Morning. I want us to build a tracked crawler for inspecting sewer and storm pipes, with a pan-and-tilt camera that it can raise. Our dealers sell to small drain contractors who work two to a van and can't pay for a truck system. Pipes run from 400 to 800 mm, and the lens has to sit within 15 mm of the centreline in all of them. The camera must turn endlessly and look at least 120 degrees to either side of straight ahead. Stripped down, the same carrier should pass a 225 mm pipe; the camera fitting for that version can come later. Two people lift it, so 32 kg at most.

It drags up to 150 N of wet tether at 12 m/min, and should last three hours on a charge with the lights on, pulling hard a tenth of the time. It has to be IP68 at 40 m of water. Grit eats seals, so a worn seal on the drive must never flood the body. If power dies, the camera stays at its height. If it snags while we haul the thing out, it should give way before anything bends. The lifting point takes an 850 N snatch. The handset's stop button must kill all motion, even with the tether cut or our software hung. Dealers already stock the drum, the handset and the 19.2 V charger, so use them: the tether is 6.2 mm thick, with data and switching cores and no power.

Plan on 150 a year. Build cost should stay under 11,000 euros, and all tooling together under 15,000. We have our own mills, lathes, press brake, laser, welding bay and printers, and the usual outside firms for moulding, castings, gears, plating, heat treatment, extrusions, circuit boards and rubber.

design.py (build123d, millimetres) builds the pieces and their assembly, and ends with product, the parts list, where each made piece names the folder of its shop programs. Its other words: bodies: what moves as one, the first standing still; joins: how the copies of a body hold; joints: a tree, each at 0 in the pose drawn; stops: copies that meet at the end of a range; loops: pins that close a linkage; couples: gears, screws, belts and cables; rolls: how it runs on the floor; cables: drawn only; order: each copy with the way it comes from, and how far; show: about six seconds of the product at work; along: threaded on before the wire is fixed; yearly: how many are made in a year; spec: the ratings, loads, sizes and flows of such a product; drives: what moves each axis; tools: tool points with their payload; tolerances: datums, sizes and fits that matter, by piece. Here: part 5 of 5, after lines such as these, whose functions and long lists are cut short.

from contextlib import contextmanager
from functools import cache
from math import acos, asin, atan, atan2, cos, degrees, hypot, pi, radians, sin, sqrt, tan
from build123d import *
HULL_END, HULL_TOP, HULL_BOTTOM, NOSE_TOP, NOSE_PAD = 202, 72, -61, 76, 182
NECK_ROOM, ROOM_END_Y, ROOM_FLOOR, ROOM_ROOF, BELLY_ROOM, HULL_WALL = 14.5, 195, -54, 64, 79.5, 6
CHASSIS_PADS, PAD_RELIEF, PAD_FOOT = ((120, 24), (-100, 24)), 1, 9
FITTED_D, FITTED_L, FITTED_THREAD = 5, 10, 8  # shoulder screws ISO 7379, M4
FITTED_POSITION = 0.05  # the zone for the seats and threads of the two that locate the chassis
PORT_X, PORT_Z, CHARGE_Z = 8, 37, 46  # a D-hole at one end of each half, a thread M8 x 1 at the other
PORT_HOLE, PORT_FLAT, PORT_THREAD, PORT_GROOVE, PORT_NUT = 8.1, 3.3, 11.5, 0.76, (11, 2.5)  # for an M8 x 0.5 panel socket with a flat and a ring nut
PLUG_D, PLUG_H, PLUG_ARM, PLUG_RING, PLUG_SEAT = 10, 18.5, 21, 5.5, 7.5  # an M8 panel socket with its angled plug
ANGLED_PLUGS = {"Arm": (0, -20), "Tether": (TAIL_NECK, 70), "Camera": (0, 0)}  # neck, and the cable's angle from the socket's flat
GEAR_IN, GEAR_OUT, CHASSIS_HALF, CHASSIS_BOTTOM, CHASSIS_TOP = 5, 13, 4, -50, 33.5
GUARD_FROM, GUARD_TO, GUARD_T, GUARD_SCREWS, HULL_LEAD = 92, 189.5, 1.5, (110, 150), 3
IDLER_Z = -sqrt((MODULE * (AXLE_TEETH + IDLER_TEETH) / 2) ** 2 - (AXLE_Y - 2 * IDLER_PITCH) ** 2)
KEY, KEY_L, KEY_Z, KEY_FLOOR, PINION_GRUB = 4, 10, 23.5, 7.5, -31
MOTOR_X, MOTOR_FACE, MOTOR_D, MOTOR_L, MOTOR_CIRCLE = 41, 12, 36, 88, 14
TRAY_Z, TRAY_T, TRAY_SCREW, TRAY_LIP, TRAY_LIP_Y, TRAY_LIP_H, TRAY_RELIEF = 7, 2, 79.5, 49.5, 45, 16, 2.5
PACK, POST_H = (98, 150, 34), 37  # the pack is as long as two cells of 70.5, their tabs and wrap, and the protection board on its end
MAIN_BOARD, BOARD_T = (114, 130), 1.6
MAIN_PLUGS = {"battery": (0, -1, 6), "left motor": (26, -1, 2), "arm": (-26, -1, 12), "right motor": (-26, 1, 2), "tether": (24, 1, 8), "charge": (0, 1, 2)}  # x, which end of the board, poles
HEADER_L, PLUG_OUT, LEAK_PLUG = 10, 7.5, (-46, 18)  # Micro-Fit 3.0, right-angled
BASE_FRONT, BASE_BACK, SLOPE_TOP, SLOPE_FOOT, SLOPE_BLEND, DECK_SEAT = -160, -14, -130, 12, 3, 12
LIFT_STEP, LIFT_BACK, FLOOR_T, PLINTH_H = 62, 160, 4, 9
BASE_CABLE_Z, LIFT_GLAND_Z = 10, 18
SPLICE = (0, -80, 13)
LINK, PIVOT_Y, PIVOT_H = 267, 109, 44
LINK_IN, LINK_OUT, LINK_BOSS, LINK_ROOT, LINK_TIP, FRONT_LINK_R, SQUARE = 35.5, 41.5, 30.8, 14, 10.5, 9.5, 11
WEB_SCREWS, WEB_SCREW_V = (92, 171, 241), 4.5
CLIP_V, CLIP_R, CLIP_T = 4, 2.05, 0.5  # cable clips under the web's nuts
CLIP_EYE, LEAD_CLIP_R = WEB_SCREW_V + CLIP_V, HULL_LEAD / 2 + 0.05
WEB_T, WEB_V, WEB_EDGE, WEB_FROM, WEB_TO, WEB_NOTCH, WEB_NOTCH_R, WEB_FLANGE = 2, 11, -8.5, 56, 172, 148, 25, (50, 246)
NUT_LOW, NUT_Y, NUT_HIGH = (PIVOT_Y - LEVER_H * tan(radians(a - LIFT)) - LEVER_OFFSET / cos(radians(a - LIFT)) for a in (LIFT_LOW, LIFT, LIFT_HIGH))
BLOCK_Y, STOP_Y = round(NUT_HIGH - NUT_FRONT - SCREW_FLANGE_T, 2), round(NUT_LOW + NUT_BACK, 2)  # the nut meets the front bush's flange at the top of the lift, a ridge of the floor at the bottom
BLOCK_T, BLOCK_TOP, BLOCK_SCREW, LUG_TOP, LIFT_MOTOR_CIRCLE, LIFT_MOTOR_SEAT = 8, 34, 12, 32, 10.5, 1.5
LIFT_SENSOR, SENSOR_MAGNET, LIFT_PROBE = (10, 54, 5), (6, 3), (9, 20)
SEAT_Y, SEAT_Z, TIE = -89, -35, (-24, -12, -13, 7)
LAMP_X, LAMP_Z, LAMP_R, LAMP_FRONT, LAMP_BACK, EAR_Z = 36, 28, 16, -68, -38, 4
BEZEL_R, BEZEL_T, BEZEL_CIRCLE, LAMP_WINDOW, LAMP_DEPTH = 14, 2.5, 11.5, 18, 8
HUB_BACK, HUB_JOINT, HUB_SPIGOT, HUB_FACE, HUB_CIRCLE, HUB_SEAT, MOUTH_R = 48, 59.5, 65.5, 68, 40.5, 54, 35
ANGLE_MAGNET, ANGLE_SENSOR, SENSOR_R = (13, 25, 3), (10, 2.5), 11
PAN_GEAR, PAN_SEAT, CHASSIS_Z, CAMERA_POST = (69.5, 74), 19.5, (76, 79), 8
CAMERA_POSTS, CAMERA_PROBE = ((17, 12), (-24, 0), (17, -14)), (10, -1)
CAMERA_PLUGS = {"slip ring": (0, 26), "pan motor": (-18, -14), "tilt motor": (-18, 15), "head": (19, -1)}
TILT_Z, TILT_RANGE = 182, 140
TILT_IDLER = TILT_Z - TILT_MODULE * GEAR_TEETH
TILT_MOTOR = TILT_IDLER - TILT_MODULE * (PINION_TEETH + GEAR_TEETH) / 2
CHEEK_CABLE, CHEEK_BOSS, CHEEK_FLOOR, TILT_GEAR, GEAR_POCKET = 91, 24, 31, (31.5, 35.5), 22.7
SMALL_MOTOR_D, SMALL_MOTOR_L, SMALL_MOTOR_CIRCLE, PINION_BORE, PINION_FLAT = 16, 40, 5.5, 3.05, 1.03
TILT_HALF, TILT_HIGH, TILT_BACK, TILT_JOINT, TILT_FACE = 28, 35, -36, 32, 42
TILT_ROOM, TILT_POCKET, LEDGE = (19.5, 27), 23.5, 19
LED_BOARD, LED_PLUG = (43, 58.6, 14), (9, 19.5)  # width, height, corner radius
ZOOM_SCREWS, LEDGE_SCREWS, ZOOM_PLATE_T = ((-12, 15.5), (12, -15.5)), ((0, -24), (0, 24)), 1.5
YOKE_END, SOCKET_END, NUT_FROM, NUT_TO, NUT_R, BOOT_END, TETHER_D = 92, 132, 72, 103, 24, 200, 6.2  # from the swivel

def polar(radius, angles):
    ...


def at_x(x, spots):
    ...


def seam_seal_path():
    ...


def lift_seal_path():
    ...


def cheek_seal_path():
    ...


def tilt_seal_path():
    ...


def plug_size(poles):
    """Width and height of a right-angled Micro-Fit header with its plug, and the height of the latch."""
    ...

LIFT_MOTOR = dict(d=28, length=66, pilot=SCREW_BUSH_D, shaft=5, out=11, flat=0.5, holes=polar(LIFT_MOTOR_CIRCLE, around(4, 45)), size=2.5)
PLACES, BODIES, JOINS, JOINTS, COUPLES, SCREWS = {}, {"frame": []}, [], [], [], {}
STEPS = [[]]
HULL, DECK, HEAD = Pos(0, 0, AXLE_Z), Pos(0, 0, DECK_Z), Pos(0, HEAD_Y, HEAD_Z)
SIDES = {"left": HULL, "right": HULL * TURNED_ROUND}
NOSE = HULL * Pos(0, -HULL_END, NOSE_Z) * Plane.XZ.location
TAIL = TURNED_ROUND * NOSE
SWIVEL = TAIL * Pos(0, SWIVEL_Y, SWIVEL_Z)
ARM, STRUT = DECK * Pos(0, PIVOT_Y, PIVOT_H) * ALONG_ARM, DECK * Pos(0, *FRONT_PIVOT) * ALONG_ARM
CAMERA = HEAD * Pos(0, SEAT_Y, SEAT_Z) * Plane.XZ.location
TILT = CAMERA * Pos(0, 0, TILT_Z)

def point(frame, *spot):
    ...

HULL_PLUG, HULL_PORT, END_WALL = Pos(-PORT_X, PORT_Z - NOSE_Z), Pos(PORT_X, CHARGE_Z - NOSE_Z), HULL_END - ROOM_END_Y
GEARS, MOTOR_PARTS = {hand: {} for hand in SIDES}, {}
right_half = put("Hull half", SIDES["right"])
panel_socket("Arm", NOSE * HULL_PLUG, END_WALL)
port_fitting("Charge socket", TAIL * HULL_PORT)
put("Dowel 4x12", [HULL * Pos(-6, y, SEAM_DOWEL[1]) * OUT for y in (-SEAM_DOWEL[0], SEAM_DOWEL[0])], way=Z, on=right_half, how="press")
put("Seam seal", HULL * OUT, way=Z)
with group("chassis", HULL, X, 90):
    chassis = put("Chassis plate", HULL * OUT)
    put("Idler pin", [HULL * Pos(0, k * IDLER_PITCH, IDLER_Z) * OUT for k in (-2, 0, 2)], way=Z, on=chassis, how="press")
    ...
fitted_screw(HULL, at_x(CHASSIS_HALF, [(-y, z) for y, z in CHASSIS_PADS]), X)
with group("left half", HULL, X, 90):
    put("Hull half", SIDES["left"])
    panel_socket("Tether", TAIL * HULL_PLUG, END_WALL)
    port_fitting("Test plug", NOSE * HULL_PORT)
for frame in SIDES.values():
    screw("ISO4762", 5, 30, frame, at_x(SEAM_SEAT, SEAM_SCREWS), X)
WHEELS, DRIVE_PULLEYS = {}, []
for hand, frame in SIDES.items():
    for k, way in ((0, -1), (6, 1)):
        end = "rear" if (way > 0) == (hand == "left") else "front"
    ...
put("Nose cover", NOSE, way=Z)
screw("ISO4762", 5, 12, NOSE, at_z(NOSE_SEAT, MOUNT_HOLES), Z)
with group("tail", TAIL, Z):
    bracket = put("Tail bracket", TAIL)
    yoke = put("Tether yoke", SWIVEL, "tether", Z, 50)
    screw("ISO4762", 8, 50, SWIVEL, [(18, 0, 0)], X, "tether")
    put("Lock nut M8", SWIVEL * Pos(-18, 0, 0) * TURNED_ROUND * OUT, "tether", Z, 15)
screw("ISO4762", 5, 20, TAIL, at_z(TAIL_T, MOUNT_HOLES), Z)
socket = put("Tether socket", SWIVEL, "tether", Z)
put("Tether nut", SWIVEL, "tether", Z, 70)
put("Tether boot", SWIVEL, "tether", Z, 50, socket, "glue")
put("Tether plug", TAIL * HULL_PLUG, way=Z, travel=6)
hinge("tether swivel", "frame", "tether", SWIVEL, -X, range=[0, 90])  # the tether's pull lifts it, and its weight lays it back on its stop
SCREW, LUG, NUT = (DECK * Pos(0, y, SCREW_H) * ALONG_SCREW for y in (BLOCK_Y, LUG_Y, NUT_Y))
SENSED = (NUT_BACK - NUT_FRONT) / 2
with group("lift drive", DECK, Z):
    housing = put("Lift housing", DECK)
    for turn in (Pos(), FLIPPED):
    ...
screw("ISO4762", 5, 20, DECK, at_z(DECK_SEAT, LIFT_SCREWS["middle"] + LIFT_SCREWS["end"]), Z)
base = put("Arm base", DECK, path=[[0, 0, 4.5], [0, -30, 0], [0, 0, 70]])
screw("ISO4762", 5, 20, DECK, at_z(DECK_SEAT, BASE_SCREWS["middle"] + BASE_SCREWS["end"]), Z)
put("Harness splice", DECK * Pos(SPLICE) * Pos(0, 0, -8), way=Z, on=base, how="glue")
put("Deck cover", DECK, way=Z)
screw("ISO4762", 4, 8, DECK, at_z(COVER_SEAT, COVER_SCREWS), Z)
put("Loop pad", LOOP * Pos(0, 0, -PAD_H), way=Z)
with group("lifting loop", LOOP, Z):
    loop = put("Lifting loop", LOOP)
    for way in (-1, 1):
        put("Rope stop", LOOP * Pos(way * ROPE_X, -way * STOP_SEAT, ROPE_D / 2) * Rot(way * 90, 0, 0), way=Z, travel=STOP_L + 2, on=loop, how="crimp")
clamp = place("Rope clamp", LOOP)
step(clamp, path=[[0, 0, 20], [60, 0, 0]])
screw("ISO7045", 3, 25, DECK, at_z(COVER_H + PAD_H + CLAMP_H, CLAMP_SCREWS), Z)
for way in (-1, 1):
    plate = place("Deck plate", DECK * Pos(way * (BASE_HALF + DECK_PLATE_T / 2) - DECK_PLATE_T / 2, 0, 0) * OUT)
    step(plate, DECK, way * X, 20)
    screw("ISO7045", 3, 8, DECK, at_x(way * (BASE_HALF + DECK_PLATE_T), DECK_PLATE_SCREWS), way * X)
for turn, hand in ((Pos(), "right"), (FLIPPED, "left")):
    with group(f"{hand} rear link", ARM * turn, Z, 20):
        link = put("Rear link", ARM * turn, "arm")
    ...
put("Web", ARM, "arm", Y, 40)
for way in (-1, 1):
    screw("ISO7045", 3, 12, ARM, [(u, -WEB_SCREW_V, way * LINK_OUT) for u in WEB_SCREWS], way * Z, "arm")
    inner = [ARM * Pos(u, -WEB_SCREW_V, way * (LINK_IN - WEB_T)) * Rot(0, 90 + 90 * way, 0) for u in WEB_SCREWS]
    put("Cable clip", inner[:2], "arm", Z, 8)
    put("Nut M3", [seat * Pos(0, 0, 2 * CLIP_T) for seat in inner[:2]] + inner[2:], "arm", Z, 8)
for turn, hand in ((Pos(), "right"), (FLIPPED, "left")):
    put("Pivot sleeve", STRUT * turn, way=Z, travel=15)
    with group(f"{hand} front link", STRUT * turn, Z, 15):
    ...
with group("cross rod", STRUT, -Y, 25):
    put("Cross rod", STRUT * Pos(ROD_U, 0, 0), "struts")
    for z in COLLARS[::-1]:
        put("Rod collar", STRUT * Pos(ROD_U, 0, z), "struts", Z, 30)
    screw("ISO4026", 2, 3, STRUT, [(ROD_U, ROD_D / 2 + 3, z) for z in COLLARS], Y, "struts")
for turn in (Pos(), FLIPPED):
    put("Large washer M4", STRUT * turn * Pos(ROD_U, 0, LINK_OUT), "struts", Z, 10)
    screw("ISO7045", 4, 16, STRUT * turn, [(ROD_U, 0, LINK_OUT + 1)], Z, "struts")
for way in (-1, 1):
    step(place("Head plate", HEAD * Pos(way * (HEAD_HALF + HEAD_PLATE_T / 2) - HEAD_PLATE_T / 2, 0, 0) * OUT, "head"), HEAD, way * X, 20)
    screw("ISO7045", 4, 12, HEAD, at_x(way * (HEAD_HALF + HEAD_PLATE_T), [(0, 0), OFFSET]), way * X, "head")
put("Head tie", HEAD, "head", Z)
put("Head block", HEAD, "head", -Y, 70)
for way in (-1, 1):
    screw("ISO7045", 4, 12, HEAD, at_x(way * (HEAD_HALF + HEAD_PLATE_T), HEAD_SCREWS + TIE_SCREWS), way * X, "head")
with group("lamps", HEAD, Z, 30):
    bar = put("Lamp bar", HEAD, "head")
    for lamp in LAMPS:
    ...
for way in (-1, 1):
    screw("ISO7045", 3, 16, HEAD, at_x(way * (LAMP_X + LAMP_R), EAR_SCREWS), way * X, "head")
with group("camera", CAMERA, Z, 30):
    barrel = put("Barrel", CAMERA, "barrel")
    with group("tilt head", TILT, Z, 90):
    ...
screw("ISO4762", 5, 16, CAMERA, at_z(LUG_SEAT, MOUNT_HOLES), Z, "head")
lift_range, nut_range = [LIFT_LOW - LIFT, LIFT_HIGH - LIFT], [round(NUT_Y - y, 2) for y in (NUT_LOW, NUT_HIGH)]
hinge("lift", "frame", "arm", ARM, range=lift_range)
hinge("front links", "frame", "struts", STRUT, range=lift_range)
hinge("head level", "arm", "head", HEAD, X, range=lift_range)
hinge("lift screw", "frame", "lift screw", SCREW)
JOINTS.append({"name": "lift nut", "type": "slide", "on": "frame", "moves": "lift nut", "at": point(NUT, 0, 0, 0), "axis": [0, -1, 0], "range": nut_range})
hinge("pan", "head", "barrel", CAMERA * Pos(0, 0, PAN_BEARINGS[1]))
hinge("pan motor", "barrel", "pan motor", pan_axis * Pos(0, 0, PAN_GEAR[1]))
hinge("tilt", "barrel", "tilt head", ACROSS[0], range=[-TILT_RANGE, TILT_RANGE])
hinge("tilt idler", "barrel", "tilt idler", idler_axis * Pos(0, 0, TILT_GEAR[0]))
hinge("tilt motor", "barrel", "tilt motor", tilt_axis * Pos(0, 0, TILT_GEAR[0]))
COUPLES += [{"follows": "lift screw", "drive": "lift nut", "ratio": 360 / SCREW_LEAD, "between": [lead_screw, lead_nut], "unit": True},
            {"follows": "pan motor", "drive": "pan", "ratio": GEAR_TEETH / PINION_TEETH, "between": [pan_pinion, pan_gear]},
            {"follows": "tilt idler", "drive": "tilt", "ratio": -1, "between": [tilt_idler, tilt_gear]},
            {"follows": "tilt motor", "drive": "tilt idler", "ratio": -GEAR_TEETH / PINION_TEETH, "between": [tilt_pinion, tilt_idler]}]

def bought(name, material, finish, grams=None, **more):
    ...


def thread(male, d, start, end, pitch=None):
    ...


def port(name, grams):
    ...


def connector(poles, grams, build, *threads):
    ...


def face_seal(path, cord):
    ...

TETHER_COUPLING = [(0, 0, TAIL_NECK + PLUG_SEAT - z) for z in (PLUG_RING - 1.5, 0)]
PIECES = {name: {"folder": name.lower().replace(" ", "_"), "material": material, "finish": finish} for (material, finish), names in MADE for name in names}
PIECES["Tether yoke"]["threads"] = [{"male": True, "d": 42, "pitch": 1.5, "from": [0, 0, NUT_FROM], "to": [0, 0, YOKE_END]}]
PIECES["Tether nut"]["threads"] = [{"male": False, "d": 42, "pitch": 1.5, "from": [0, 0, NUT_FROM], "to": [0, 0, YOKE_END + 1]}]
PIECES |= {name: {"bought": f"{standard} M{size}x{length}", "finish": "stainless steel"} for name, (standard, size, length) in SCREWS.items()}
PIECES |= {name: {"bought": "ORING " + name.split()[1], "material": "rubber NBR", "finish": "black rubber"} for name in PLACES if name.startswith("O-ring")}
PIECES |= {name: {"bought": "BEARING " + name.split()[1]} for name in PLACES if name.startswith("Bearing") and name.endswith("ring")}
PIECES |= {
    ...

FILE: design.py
    "Tolerance ring": bought("torque-limiting tolerance ring 14 x 15.5 x 10, slips at 11 N m", "spring steel", "steel", 1),
    "Hub cap": bought("rubber-covered end cap 35 x 5 with a stainless core", "rubber NBR", "black rubber", 8),
    "Port nut": bought("slotted ring nut M8 x 0.5 for panel sockets", "stainless steel 316", "stainless steel", threads=[thread(False, 8, (0, 0, 0), (0, 0, PORT_NUT[1]), 0.5)]),
    "Lead clip": bought("stainless P-clip for cable 3 mm, 6 wide", "stainless steel 316", "stainless steel"),
    "Lift sensor": bought("linear Hall position sensor, 45 mm stroke, supply 12 to 30 V 22 mA, output 0 to 10 V, potted, with lead", "resin", "black plastic", 5),
    "Angle sensor": bought("off-axis absolute magnetic angle sensor, 30 to 150 mT, 3.3 V 12 mA, potted, with lead", "resin", "black plastic", 1),
    "Angle magnet": bought("NdFeB N42H ring magnet 13 x 25 x 3, magnetised across, nickel plated", "steel", "nickel", 8),
    "Slotted screw M1.6x4": bought("slotted cheese head screw ISO 1207 M1.6 x 4 A4", "stainless steel 316", "stainless steel", threads=[thread(True, 1.6, (0, 0, 0), (0, 0, -4))]),
    "Dowel 4x12": {"bought": "ISO2338 4x12"}, "E-clip 6": {"bought": "DIN6799 6"}, "E-clip 9": {"bought": "DIN6799 9"},
    "Washer M6": {"bought": "ISO7089 M6", "finish": "stainless steel"}, "Nut M3": {"bought": "ISO4032 M3", "finish": "stainless steel"},
    "Lock nut M8": {"bought": "ISO7040 M8", "finish": "stainless steel"}, "Cable gland": {"bought": "GLAND M12", "finish": "black plastic"},
    "Spring pin 3x14": bought("spring pin ISO 8752 3 x 14", "spring steel", "steel"), "Spring pin 5x16": bought("spring pin ISO 8752 5 x 16", "spring steel", "steel"),
    "Screw bush": bought("flanged sintered bronze bush 8 x 11 x 5.5, flange 14 x 1.5", "sintered bronze", "bronze"),
    "Cable clip": bought("stainless P-clip for cable 4 mm, 6 wide", "stainless steel 316", "stainless steel"),
    "Lamp potting": bought("two-part potting epoxy", "resin", "black plastic", 4),
    "Large washer M4": bought("washer DIN 9021 M4 A4", "stainless steel 316", "stainless steel"),
    "Seam seal": face_seal(seam_seal_path, 2), "Lift seal": face_seal(lift_seal_path, 2), "Tilt seal": face_seal(tilt_seal_path, 1.5), "Cheek seal": face_seal(cheek_seal_path, 1.5),
    "Gear bush": bought("sintered bronze bush 8 x 12 x 6", "sintered bronze", "bronze"),
    "Shaft bush": bought("polymer plain bush 14 x 16 x 8", "acetal (POM)", "dark grey plastic"),
    "Pivot bush": bought("polymer plain bush 8 x 10 x 6", "acetal (POM)", "dark grey plastic"),
    "Bevel wheel": bought("stock bevel gear, module 1.25, 40 teeth, hardened, bore 20 with keyway 4", "steel C45", "blackened steel"),
    "Bevel pinion": bought("stock bevel gear, module 1.25, 20 teeth, hardened, D-bore 8, tapped M4", "steel C45", "blackened steel", threads=[thread(False, 4, (9, 0, PINION_GRUB), (3.5, 0, PINION_GRUB))]),
    "Key": bought("parallel key DIN 6885 A 4 x 4 x 10", "steel C45", "steel"),
    "Inner magnet ring": bought("12-pole NdFeB magnet ring 52 x 60 x 14, nickel plated", "steel", "nickel", 74),
    "Outer magnet ring": bought("12-pole NdFeB magnet ring 65.6 x 74 x 14, epoxy sealed", "steel", "black plastic", 97),
    "Track belt": bought("toothed belt HTD 1120-14M, 48 wide, polyurethane with steel cords and 27 welded cleats", "TPU", "white plastic", 480),
    "Battery": bought("LiFePO4 battery pack 19.2 V 6 Ah, six cells 32700, with protection board and thermistor", "PVC", "blue plastic", 920),
    "Board post": bought("hexagon spacer M3 x 37, tapped through", "brass C360", "brass", threads=[thread(False, 3, (0, 0, 0), (0, 0, POST_H))]),
    "Camera post": bought("round spacer 2.7 x 5 x 8", "brass C360", "brass"),
    "Arm connector": connector(12, 16, "its moulded angled plug"), "Camera connector": connector(8, 16, "its moulded angled plug"),
    "Tether connector": connector(8, 13, "a long body", thread(True, 8, *TETHER_COUPLING)),
    "Tether plug": bought("moulded angled plug M8, 8 poles 1.5 A, IP68, with its pigtail", "stainless steel 316", "black plastic", 7, threads=[thread(False, 8, *TETHER_COUPLING)]),
    "Charge socket": port("subsea charging socket, thread M8 x 1, 2 poles 5 A, long body, with O-ring groove and cap", 19),
    "Test plug": port("vacuum test plug M8 x 1 with O-ring groove", 7),
    "Inner limiter": bought("compression limiter sleeve 6.4 x 7.9 x 4.5", "stainless steel 316", "stainless steel"),
    "Outer limiter": bought("compression limiter sleeve 6.4 x 7.9 x 6", "stainless steel 316", "stainless steel"),
    "Cable bush": bought("nylon sleeve 4 x 6 x 7", "PA6", "white plastic"),
    "Leak probe": bought("self-adhesive sponge leak probe 20 x 7 x 2 with lead", "foam", "yellow plastic", 1),
    "Harness splice": bought("moulded subsea cable splice, one way into three", "TPU", "black rubber", 20),
    "Lifting loop": bought("stainless wire rope 7 x 19, 3 mm, coated to 5 mm, breaking load 5 kN", "stainless steel 316", "black plastic", 22),
    "Rope stop": bought("swage stop for wire rope 3 mm, 7 x 12, holds 3 kN", "stainless steel 316", "stainless steel"),
    "Lamp window": bought("glass window 18 x 3", "glass", "clear"), "LED window": bought("glass window 13 x 3", "glass", "clear"),
    "Lens window": bought("sapphire window 34 x 3", "glass", "clear", 11),
    "Lamp module": bought("LED module, three white LEDs and a 0.6 A current limiter on a metal-core disc, 9.5 to 11 V 6 W", "aluminium 6061-T6", "#dfe8d0 plastic", 1),
    "Zoom block": bought("10x zoom camera block, 1/4 inch CCD, 12 V 2.5 W", "ABS", "dark grey plastic", 95, threads=[thread(False, 2, (x, y, 0), (x, y, -5)) for x, y in ZOOM_SCREWS]),
    "Slip ring stator": bought("capsule slip ring 12.4 mm, 12 ways 2 A", "ABS", "black plastic", 8), "Slip ring rotor": bought("capsule slip ring 12.4 mm, 12 ways 2 A", "ABS", "black plastic", 2),
}


def cable(d, finish, *runs):
    """Each run is a body, a frame and points in that frame."""
    spots = [(body, Vector(point(frame, *p))) for body, frame, *points in runs for p in points]
    legs = [(b[1] - a[1]).normalized() for a, b in zip(spots, spots[1:])]
    ways = [(a + b).normalized() for a, b in zip(legs[:1] + legs, legs + legs[-1:])]
    return {"d": d, "finish": finish, "through": [[body, list(spot), [round(v, 3) for v in way]] for (body, spot), way in zip(spots, ways)]}


def main_plug(name, pole=0):
    """The back of the plug, and straight on from it."""
    x, end, poles = MAIN_PLUGS[name]
    y, z = MAIN_BOARD[1] / 2 + PLUG_OUT, TRAY_Z + TRAY_T + POST_H + BOARD_T + plug_size(poles)[1] / 2
    return (x + pole, end * y, z), (x + pole, end * (y + 3), z)


def angled_plug(which, frame):
    """The end of the plug's arm, and straight on from it."""
    neck, aim = ANGLED_PLUGS[which]
    return "frame", frame * Rot(0, 0, aim), *[(0, PLUG_ARM + y, neck + PLUG_H - PLUG_D / 2) for y in (0, 2)]


def clipped(x, radius, *ys):
    """Through a clip's eye on a gear guard."""
    return [(x * CLIP_EYE, y, CHASSIS_TOP + GUARD_T + CLIP_T + 0.05 + radius) for y in ys]


def camera_plug(name, pole=0):
    x, y = CAMERA_PLUGS[name]
    return (x + pole, y, CHASSIS_Z[1] + CAMERA_POST + BOARD_T + 2)


def up_the_arm(way):
    """From the splice over the lift housing, with slack at the pivot, and up through the clips inside a flange of the web."""
    inside = -way * (LINK_IN - WEB_T - CLIP_R - CLIP_T - 0.05)
    return (("frame", DECK, SPLICE, (way * 9, -62, 13), (way * 12, -49, 15), (way * 12, -34, 23), (way * 11.5, -25, 36), (way * 12, -14, 46.5), (way * 15, 4, 49), (way * 25, 35, 47), (way * 32, 62, 48), (way * 32, 82, 56)),
            ("arm", ARM, (48, 0, inside - way / 2), *[(u, CLIP_V, inside) for u in (72, *WEB_SCREWS[:2], 195)], (235, CLIP_V, inside + 3 * way)))


TWO_CORES = ((-0.85, "black rubber"), (0.85, "red rubber"))
LIFT_MOTOR_TAIL = (0, BLOCK_Y - BLOCK_T - LIFT_MOTOR["length"], LIFT_GLAND_Z)  # the cores of sensor and leak probe leave the lift cable here

# Supply and wiring:
#   19.2 V pack, 7.7 A rated and 9.7 A at the drivers' limits, 10 A fuse: battery -> main board J1, three 5 A contacts each way; charge socket -> J6, 4 A, through a 5 A fuse and a diode, ahead of the switch
#   on and off: the handheld sends 20 mA from its own cell down one core of the tether (J5), and so turns on Q2, which feeds everything; with the tether off, all is dead
#   stop: a second such loop runs through the handheld's stop button and holds Q3 on, which feeds the track, lift, pan and tilt drivers; the lead screw holds the arm
#     each loop needs 6 mA, so that a cut, wet or shorted tether switches off; the controller reads the loop and Q3's output, and puts the drivers to sleep if either is off or the data stop
#   left and right gearmotor, 2.8 A rated, 3.6 A limit: main board U3, U4 (DRV8874) -> J2, J3
#   lift gearmotor, 0.8 A rated, 1.2 A limit, current read back: main board U5 (DRV8874) -> J4 -> nose connector -> splice -> gland
#   10.5 V, 1.2 A from the main board's converter U8: floodlights in parallel, 0.6 A each; self-resetting fuse F4, 2 A, and Q1 -> J4 -> splice -> right rear link -> lamp bar
#   19.2 V, 0.4 A and data for the camera: self-resetting fuse F3, 0.75 A -> J4 -> splice -> left rear link -> camera connector -> slip ring -> camera board J1
#     the lift's position sensor, 22 mA, is fed from this core at the splice; its 0 to 10 V return through J4 and a divider
#   19.2 V, 0.2 A from behind Q3: self-resetting fuse F5, 0.5 A -> J4 -> the same way -> camera board U3, U4 (DRV8871) -> pan and tilt gearmotors, 0.1 A each, on J2, J3
#   12 V, 0.5 A from the camera board's converter: zoom block and LED board on J4; from it 3.3 V for the angle sensors on J2, J3
#   3.3 V, 0.3 A from the main board's converter U2: controller, incline and temperature sensor, tether transceiver on J5
#   the RS-485 pair is clamped by a suppressor on each board, where it leaves for the tether (J5) and for the slip ring (camera board J1)
#   leak probes: the hull's on main board J7; the camera's on camera board J2; the lift housing's through the splice and the camera's cable to camera board J1
# Leads that pass a port, gland, bush or shaft are threaded with bare crimp contacts, which are then clicked into their housings
# The tether connector's lead has one spare turn, so that it is plugged with the left hull half standing 90 off; the turn stays over the gear guard, between its clip and the port
CABLES = [
    *[cable(3, finish, ("frame", HULL, (way * 7, -PACK[1] / 2, 24), (way * 7, -82, 26), (way * 6, -89, 38), (way * 3, -83, 49.5), *main_plug("battery", way * 2)[::-1]))
      for way, finish in ((1, "red rubber"), (-1, "black rubber"))],
    cable(1.2, "grey rubber", ("frame", HULL, (0, 10, CHASSIS_BOTTOM - 1), (-4, 16, -51.8), (-20, 18, -52), (-45, 18, -51.5), (-53, 18, -50.5), (-59.6, 18, -42), (-60, 18, -33), (-60, 18, 36), (-59.6, 18, 45), (-54, 18, 52), (*LEAK_PLUG, 50.6))),
    *[cable(2.5, "red rubber", ("frame", HULL, *main_plug(f"{hand} motor")), ("frame", frame, (27, -81, 43), (29, -78.5, 31), (33, -77.5, 18), (38, -77, 5), (MOTOR_X, -72, IDLER_Z + MOTOR_D / 2))) for hand, frame in SIDES.items()],

    cable(4, "grey rubber", ("frame", HULL, *main_plug("arm"), (-21, -80, 50), (-11.5, -87, 45.5), (-9, -97, 39.5), *clipped(-1, CLIP_R, -106, -114, -146, -154), (-PORT_X, -180, PORT_Z + 0.2),
                             (-PORT_X, PORT_THREAD - HULL_END, PORT_Z))),
    cable(HULL_LEAD, "grey rubber", ("frame", HULL, *main_plug("tether"), (20, 81, 50), (11.5, 87.5, 45), (9, 98, 39), *clipped(1, LEAD_CLIP_R, 106, 114), (9, 128, 39.5),
                                     *[(x - 1, y + 143, 42.5 + k * 0.5) for k, (x, y) in enumerate(polar(10, range(0, 361, 45)))], (9, 158, 44), (PORT_X, 174, 38.5), (PORT_X, 183, PORT_Z),
                                     (PORT_X, HULL_END - PORT_THREAD, PORT_Z))),
    cable(HULL_LEAD, "red rubber", ("frame", HULL, *main_plug("charge"), (-4, 88, 46), (-8, 104, 39.5), *clipped(-1, LEAD_CLIP_R, 122, 146, 154), (-PORT_X, 168, 39.5), (-PORT_X, 184, CHARGE_Z - 0.5),
                                    (-PORT_X, ROOM_END_Y, CHARGE_Z))),
    cable(7.5, "dark grey rubber", angled_plug("Arm", NOSE * HULL_PLUG), ("frame", NOSE, (0, 52, 12.5), (0, 62, 9.5))),  # shrink sleeve
    cable(7, "#3c3b30 plastic", ("frame", NOSE, (0, 52, 12.5), (0, 62, 9.5), (0, 68.5, -3)),  # braided sleeve
          ("frame", DECK, (0, -182, BASE_CABLE_Z), (0, BASE_FRONT, BASE_CABLE_Z), (0, -128, BASE_CABLE_Z), SPLICE)),
    cable(5, "black rubber", ("frame", DECK, SPLICE, (0, -62, 13), (0, -50, 16), (0, -38, LIFT_GLAND_Z), (0, -6, LIFT_GLAND_Z), LIFT_MOTOR_TAIL)),
    cable(1.5, "grey rubber", ("frame", DECK, LIFT_MOTOR_TAIL, (0, -3.2, 14.5), (0, -3.2, 10), (0, -0.2, 6.8), (0, 6, 6), (0, (NUT_LOW + NUT_HIGH - LIFT_SENSOR[1]) / 2 + SENSED, 6))),
    cable(1, "grey rubber", ("frame", DECK, LIFT_MOTOR_TAIL, (2, -3.2, 14.5), (5, -3, 10), (8, 0.5, 6.5), (LIFT_PROBE[0], 5, 5.2), (LIFT_PROBE[0], LIFT_PROBE[1] - 10, FLOOR_T + 1))),
    cable(4, "black rubber", *up_the_arm(1), ("head", HEAD, (27, 2, -14), (20, -17, -20), (10, -36, -15), (3, -52, -5), (0, -63, -2.5), (0, -72, -5.5), (0, SEAT_Y + PLUG_H - PLUG_D / 2, SEAT_Z + PLUG_ARM))),
    cable(4, "black rubber", *up_the_arm(-1), ("head", HEAD, (-27, 12, -4), (-18, 12, 14), (-6, 3, 25), (0, -12, LAMP_Z - 1), (0, LAMP_BACK, LAMP_Z - 1), (0, LAMP_BACK - 12, LAMP_Z - 1))),
    *[cable(1.2, "red rubber", ("head", HEAD, (0, -50, LAMP_Z - 1), (0, -52, 23.5), (way * 1.2, -52, 19.6), (way * 6, -53, 18), (way * 31, -55, 18), (way * (LAMP_X - 0.7), -55, 19.8), (way * LAMP_X, -56, 24), (way * LAMP_X, LAMP_FRONT + LAMP_DEPTH, LAMP_Z - 3))) for way in (-1, 1)],
    *[cable(1.6, finish, ("head", CAMERA, (x, 0, PORT_THREAD), (x, 0, 25), (x, 0, HUB_BACK))) for x, finish in TWO_CORES],
    *[cable(1.6, finish, ("barrel", CAMERA, (x, 0, CHASSIS_Z[1]), (x, 0, 91), (x, 6, 99), (x, 19, 99), camera_plug("slip ring", x))) for x, finish in TWO_CORES],
    cable(1.5, "red rubber", ("barrel", CAMERA, camera_plug("pan motor"), (-17, -15, 100), (-14, -18, 110), (-7.5, -22, 114))),
    cable(1, "grey rubber", ("barrel", CAMERA, camera_plug("pan motor"), (-12, -16, 95), (-6.4, -17.7, 91), (-6.4, -17.7, 86), (-9, -12, 81.5), (-SENSOR_R, -ANGLE_SENSOR[0] / 2, CHASSIS_Z[1] + 1.2))),
    cable(1, "grey rubber", ("barrel", CAMERA, camera_plug("pan motor"), (-12, -12, 96), (2, -13, 96), (6.4, -17.7, 91), (6.4, -17.7, 86), (8.5, -15, 81.5), (CAMERA_PROBE[0], CAMERA_PROBE[1] - 10, CHASSIS_Z[1] + 1))),
    cable(1, "grey rubber", ("barrel", CAMERA, camera_plug("tilt motor"), (-10, 13, 95), (14, 7, 96), *[(x, 0, CHEEK_CABLE + 1.4) for x in (CHEEK_BOSS, 32)], (37.5, 3.5, CHEEK_CABLE + 8), (40, 4, TILT_IDLER - 14),
                             (40.7, SENSOR_R - 2, TILT_IDLER - ANGLE_SENSOR[0] / 2))),
    cable(1.5, "red rubber", ("barrel", CAMERA, camera_plug("tilt motor"), (-19, 13, 98), (-22, 5, 106), (-20, 0, TILT_MOTOR), (CHEEK_BOSS - SMALL_MOTOR_L, 0, TILT_MOTOR))),
    *[cable(1.6, finish, ("barrel", CAMERA, camera_plug("head"), (CHEEK_BOSS, y, CHEEK_CABLE), (33, y, CHEEK_CABLE), (39, y, CHEEK_CABLE + 7), (39.5, y, CHEEK_CABLE + 14), (40, y, TILT_IDLER), (39.5, y, TILT_Z - 14), (39, y, TILT_Z - 7)),
            ("tilt head", TILT, (34, y, 0), (22, y, 0), (17.3, y, -5), (17, y, -14), (15, y, -20))) for y, finish in TWO_CORES],
    *[cable(1.2, finish, ("tilt head", TILT, (15, y, 6), (17.3, y, 12), (17.8, 2 + y, LEDGE + 2), (16, 12 + y, LEDGE + 6), (LED_PLUG[0] + y, LED_PLUG[1], TILT_JOINT - 3))) for y, finish in TWO_CORES],
    cable(4, "black rubber", angled_plug("Tether", TAIL * HULL_PLUG), ("frame", TAIL, (-37, 39, 26), (-34, 52, 33), (-21, 57, 44), (-7, 53, 58), (-1, 46, 74)), ("tether", SWIVEL, (0, 44, 36), (0, 34, 50), (0, 20, 52), (0, 8, 54), (0, 1, 68), (0, 0, YOKE_END + 4))),
    cable(TETHER_D, "yellow rubber", ("tether", SWIVEL, (0, 0, YOKE_END + 4), (0, 0, 150), (0, 0, BOOT_END), (0, 0, BOOT_END + 40))),
]

product = {
    "name": "Tracked pipe inspection crawler", "yearly": 150, "pieces": PIECES, "bodies": BODIES, "joins": JOINS, "joints": JOINTS, "couples": COUPLES, "order": STEPS[0], "cables": CABLES,
    "loops": [{"between": ["struts", "head"], "at": point(STRUT, LINK, 0, 0), "axis": [1, 0, 0]},
              {"between": ["arm", "lift nut"], "type": "slot", "at": point(NUT, 0, 0, 0), "axis": [1, 0, 0], "along": [0, 0, 1]}],
    "stops": [*[{"joint": "tether swivel", "at": at, "between": [yoke, bracket]} for at in (0, 90)],
              *[{"joint": "lift nut", "at": at, "between": [lead_nut, stop]} for at, stop in zip(nut_range, (floor, high_stop))]],
    "rolls": {"along": [0, -1, 0], "wheels": DRIVE_PULLEYS},  # the belts' cleats stand on the floor, and the pulleys roll on the belts
    "drives": [*[{"joint": f"{hand} track", "by": MOTOR_PARTS[hand], "rated": 8.7, "peak": 11.1, "speed": 168} for hand in SIDES],
               {"joint": "lift", "by": MOTOR_PARTS["lift"], "rated": 15, "peak": 22, "speed": 6},
               {"joint": "pan", "by": MOTOR_PARTS["pan"], "rated": 0.7, "peak": 1, "speed": 30},
               {"joint": "tilt", "by": MOTOR_PARTS["tilt"], "rated": 0.65, "peak": 1, "speed": 30}],
    "tolerances": {"Hull half": {"features": [{"at": spot, "d": d, "position": FITTED_POSITION} for x, d in ((CHASSIS_HALF + 1, FITTED_D), (FITTED_L, 4)) for spot in at_x(x, CHASSIS_PADS)]},
                   "Chassis plate": {"features": [{"at": (-y, z, 0), "d": FITTED_D, "position": FITTED_POSITION} for y, z in CHASSIS_PADS]}},
    "tools": [{"on": "Lens window-1", "at": point(TILT, 0, 0, TILT_FACE), "payload_kg": 0}],  # the arm carries only its own camera and lamps
    "show": [{"move": {"roll": 400, "lift": -38}, "seconds": 2}, {"light": True, "seconds": 0.3}, {"move": {"lift": 45}, "seconds": 2},
             {"move": {"tilt": 90}, "seconds": 1}, {"move": {"pan": 360}, "seconds": 2}, {"move": {"tilt": 0, "lift": 0}, "seconds": 1}],
    "spec": {"grams": 28800, "volts": 19.2, "ip": 68,
             "loads": [{"on": clamp[0], "newtons": 850, "way": [0, 0, 1]}]},  # a snatch of 3 g on the lifting loop
}
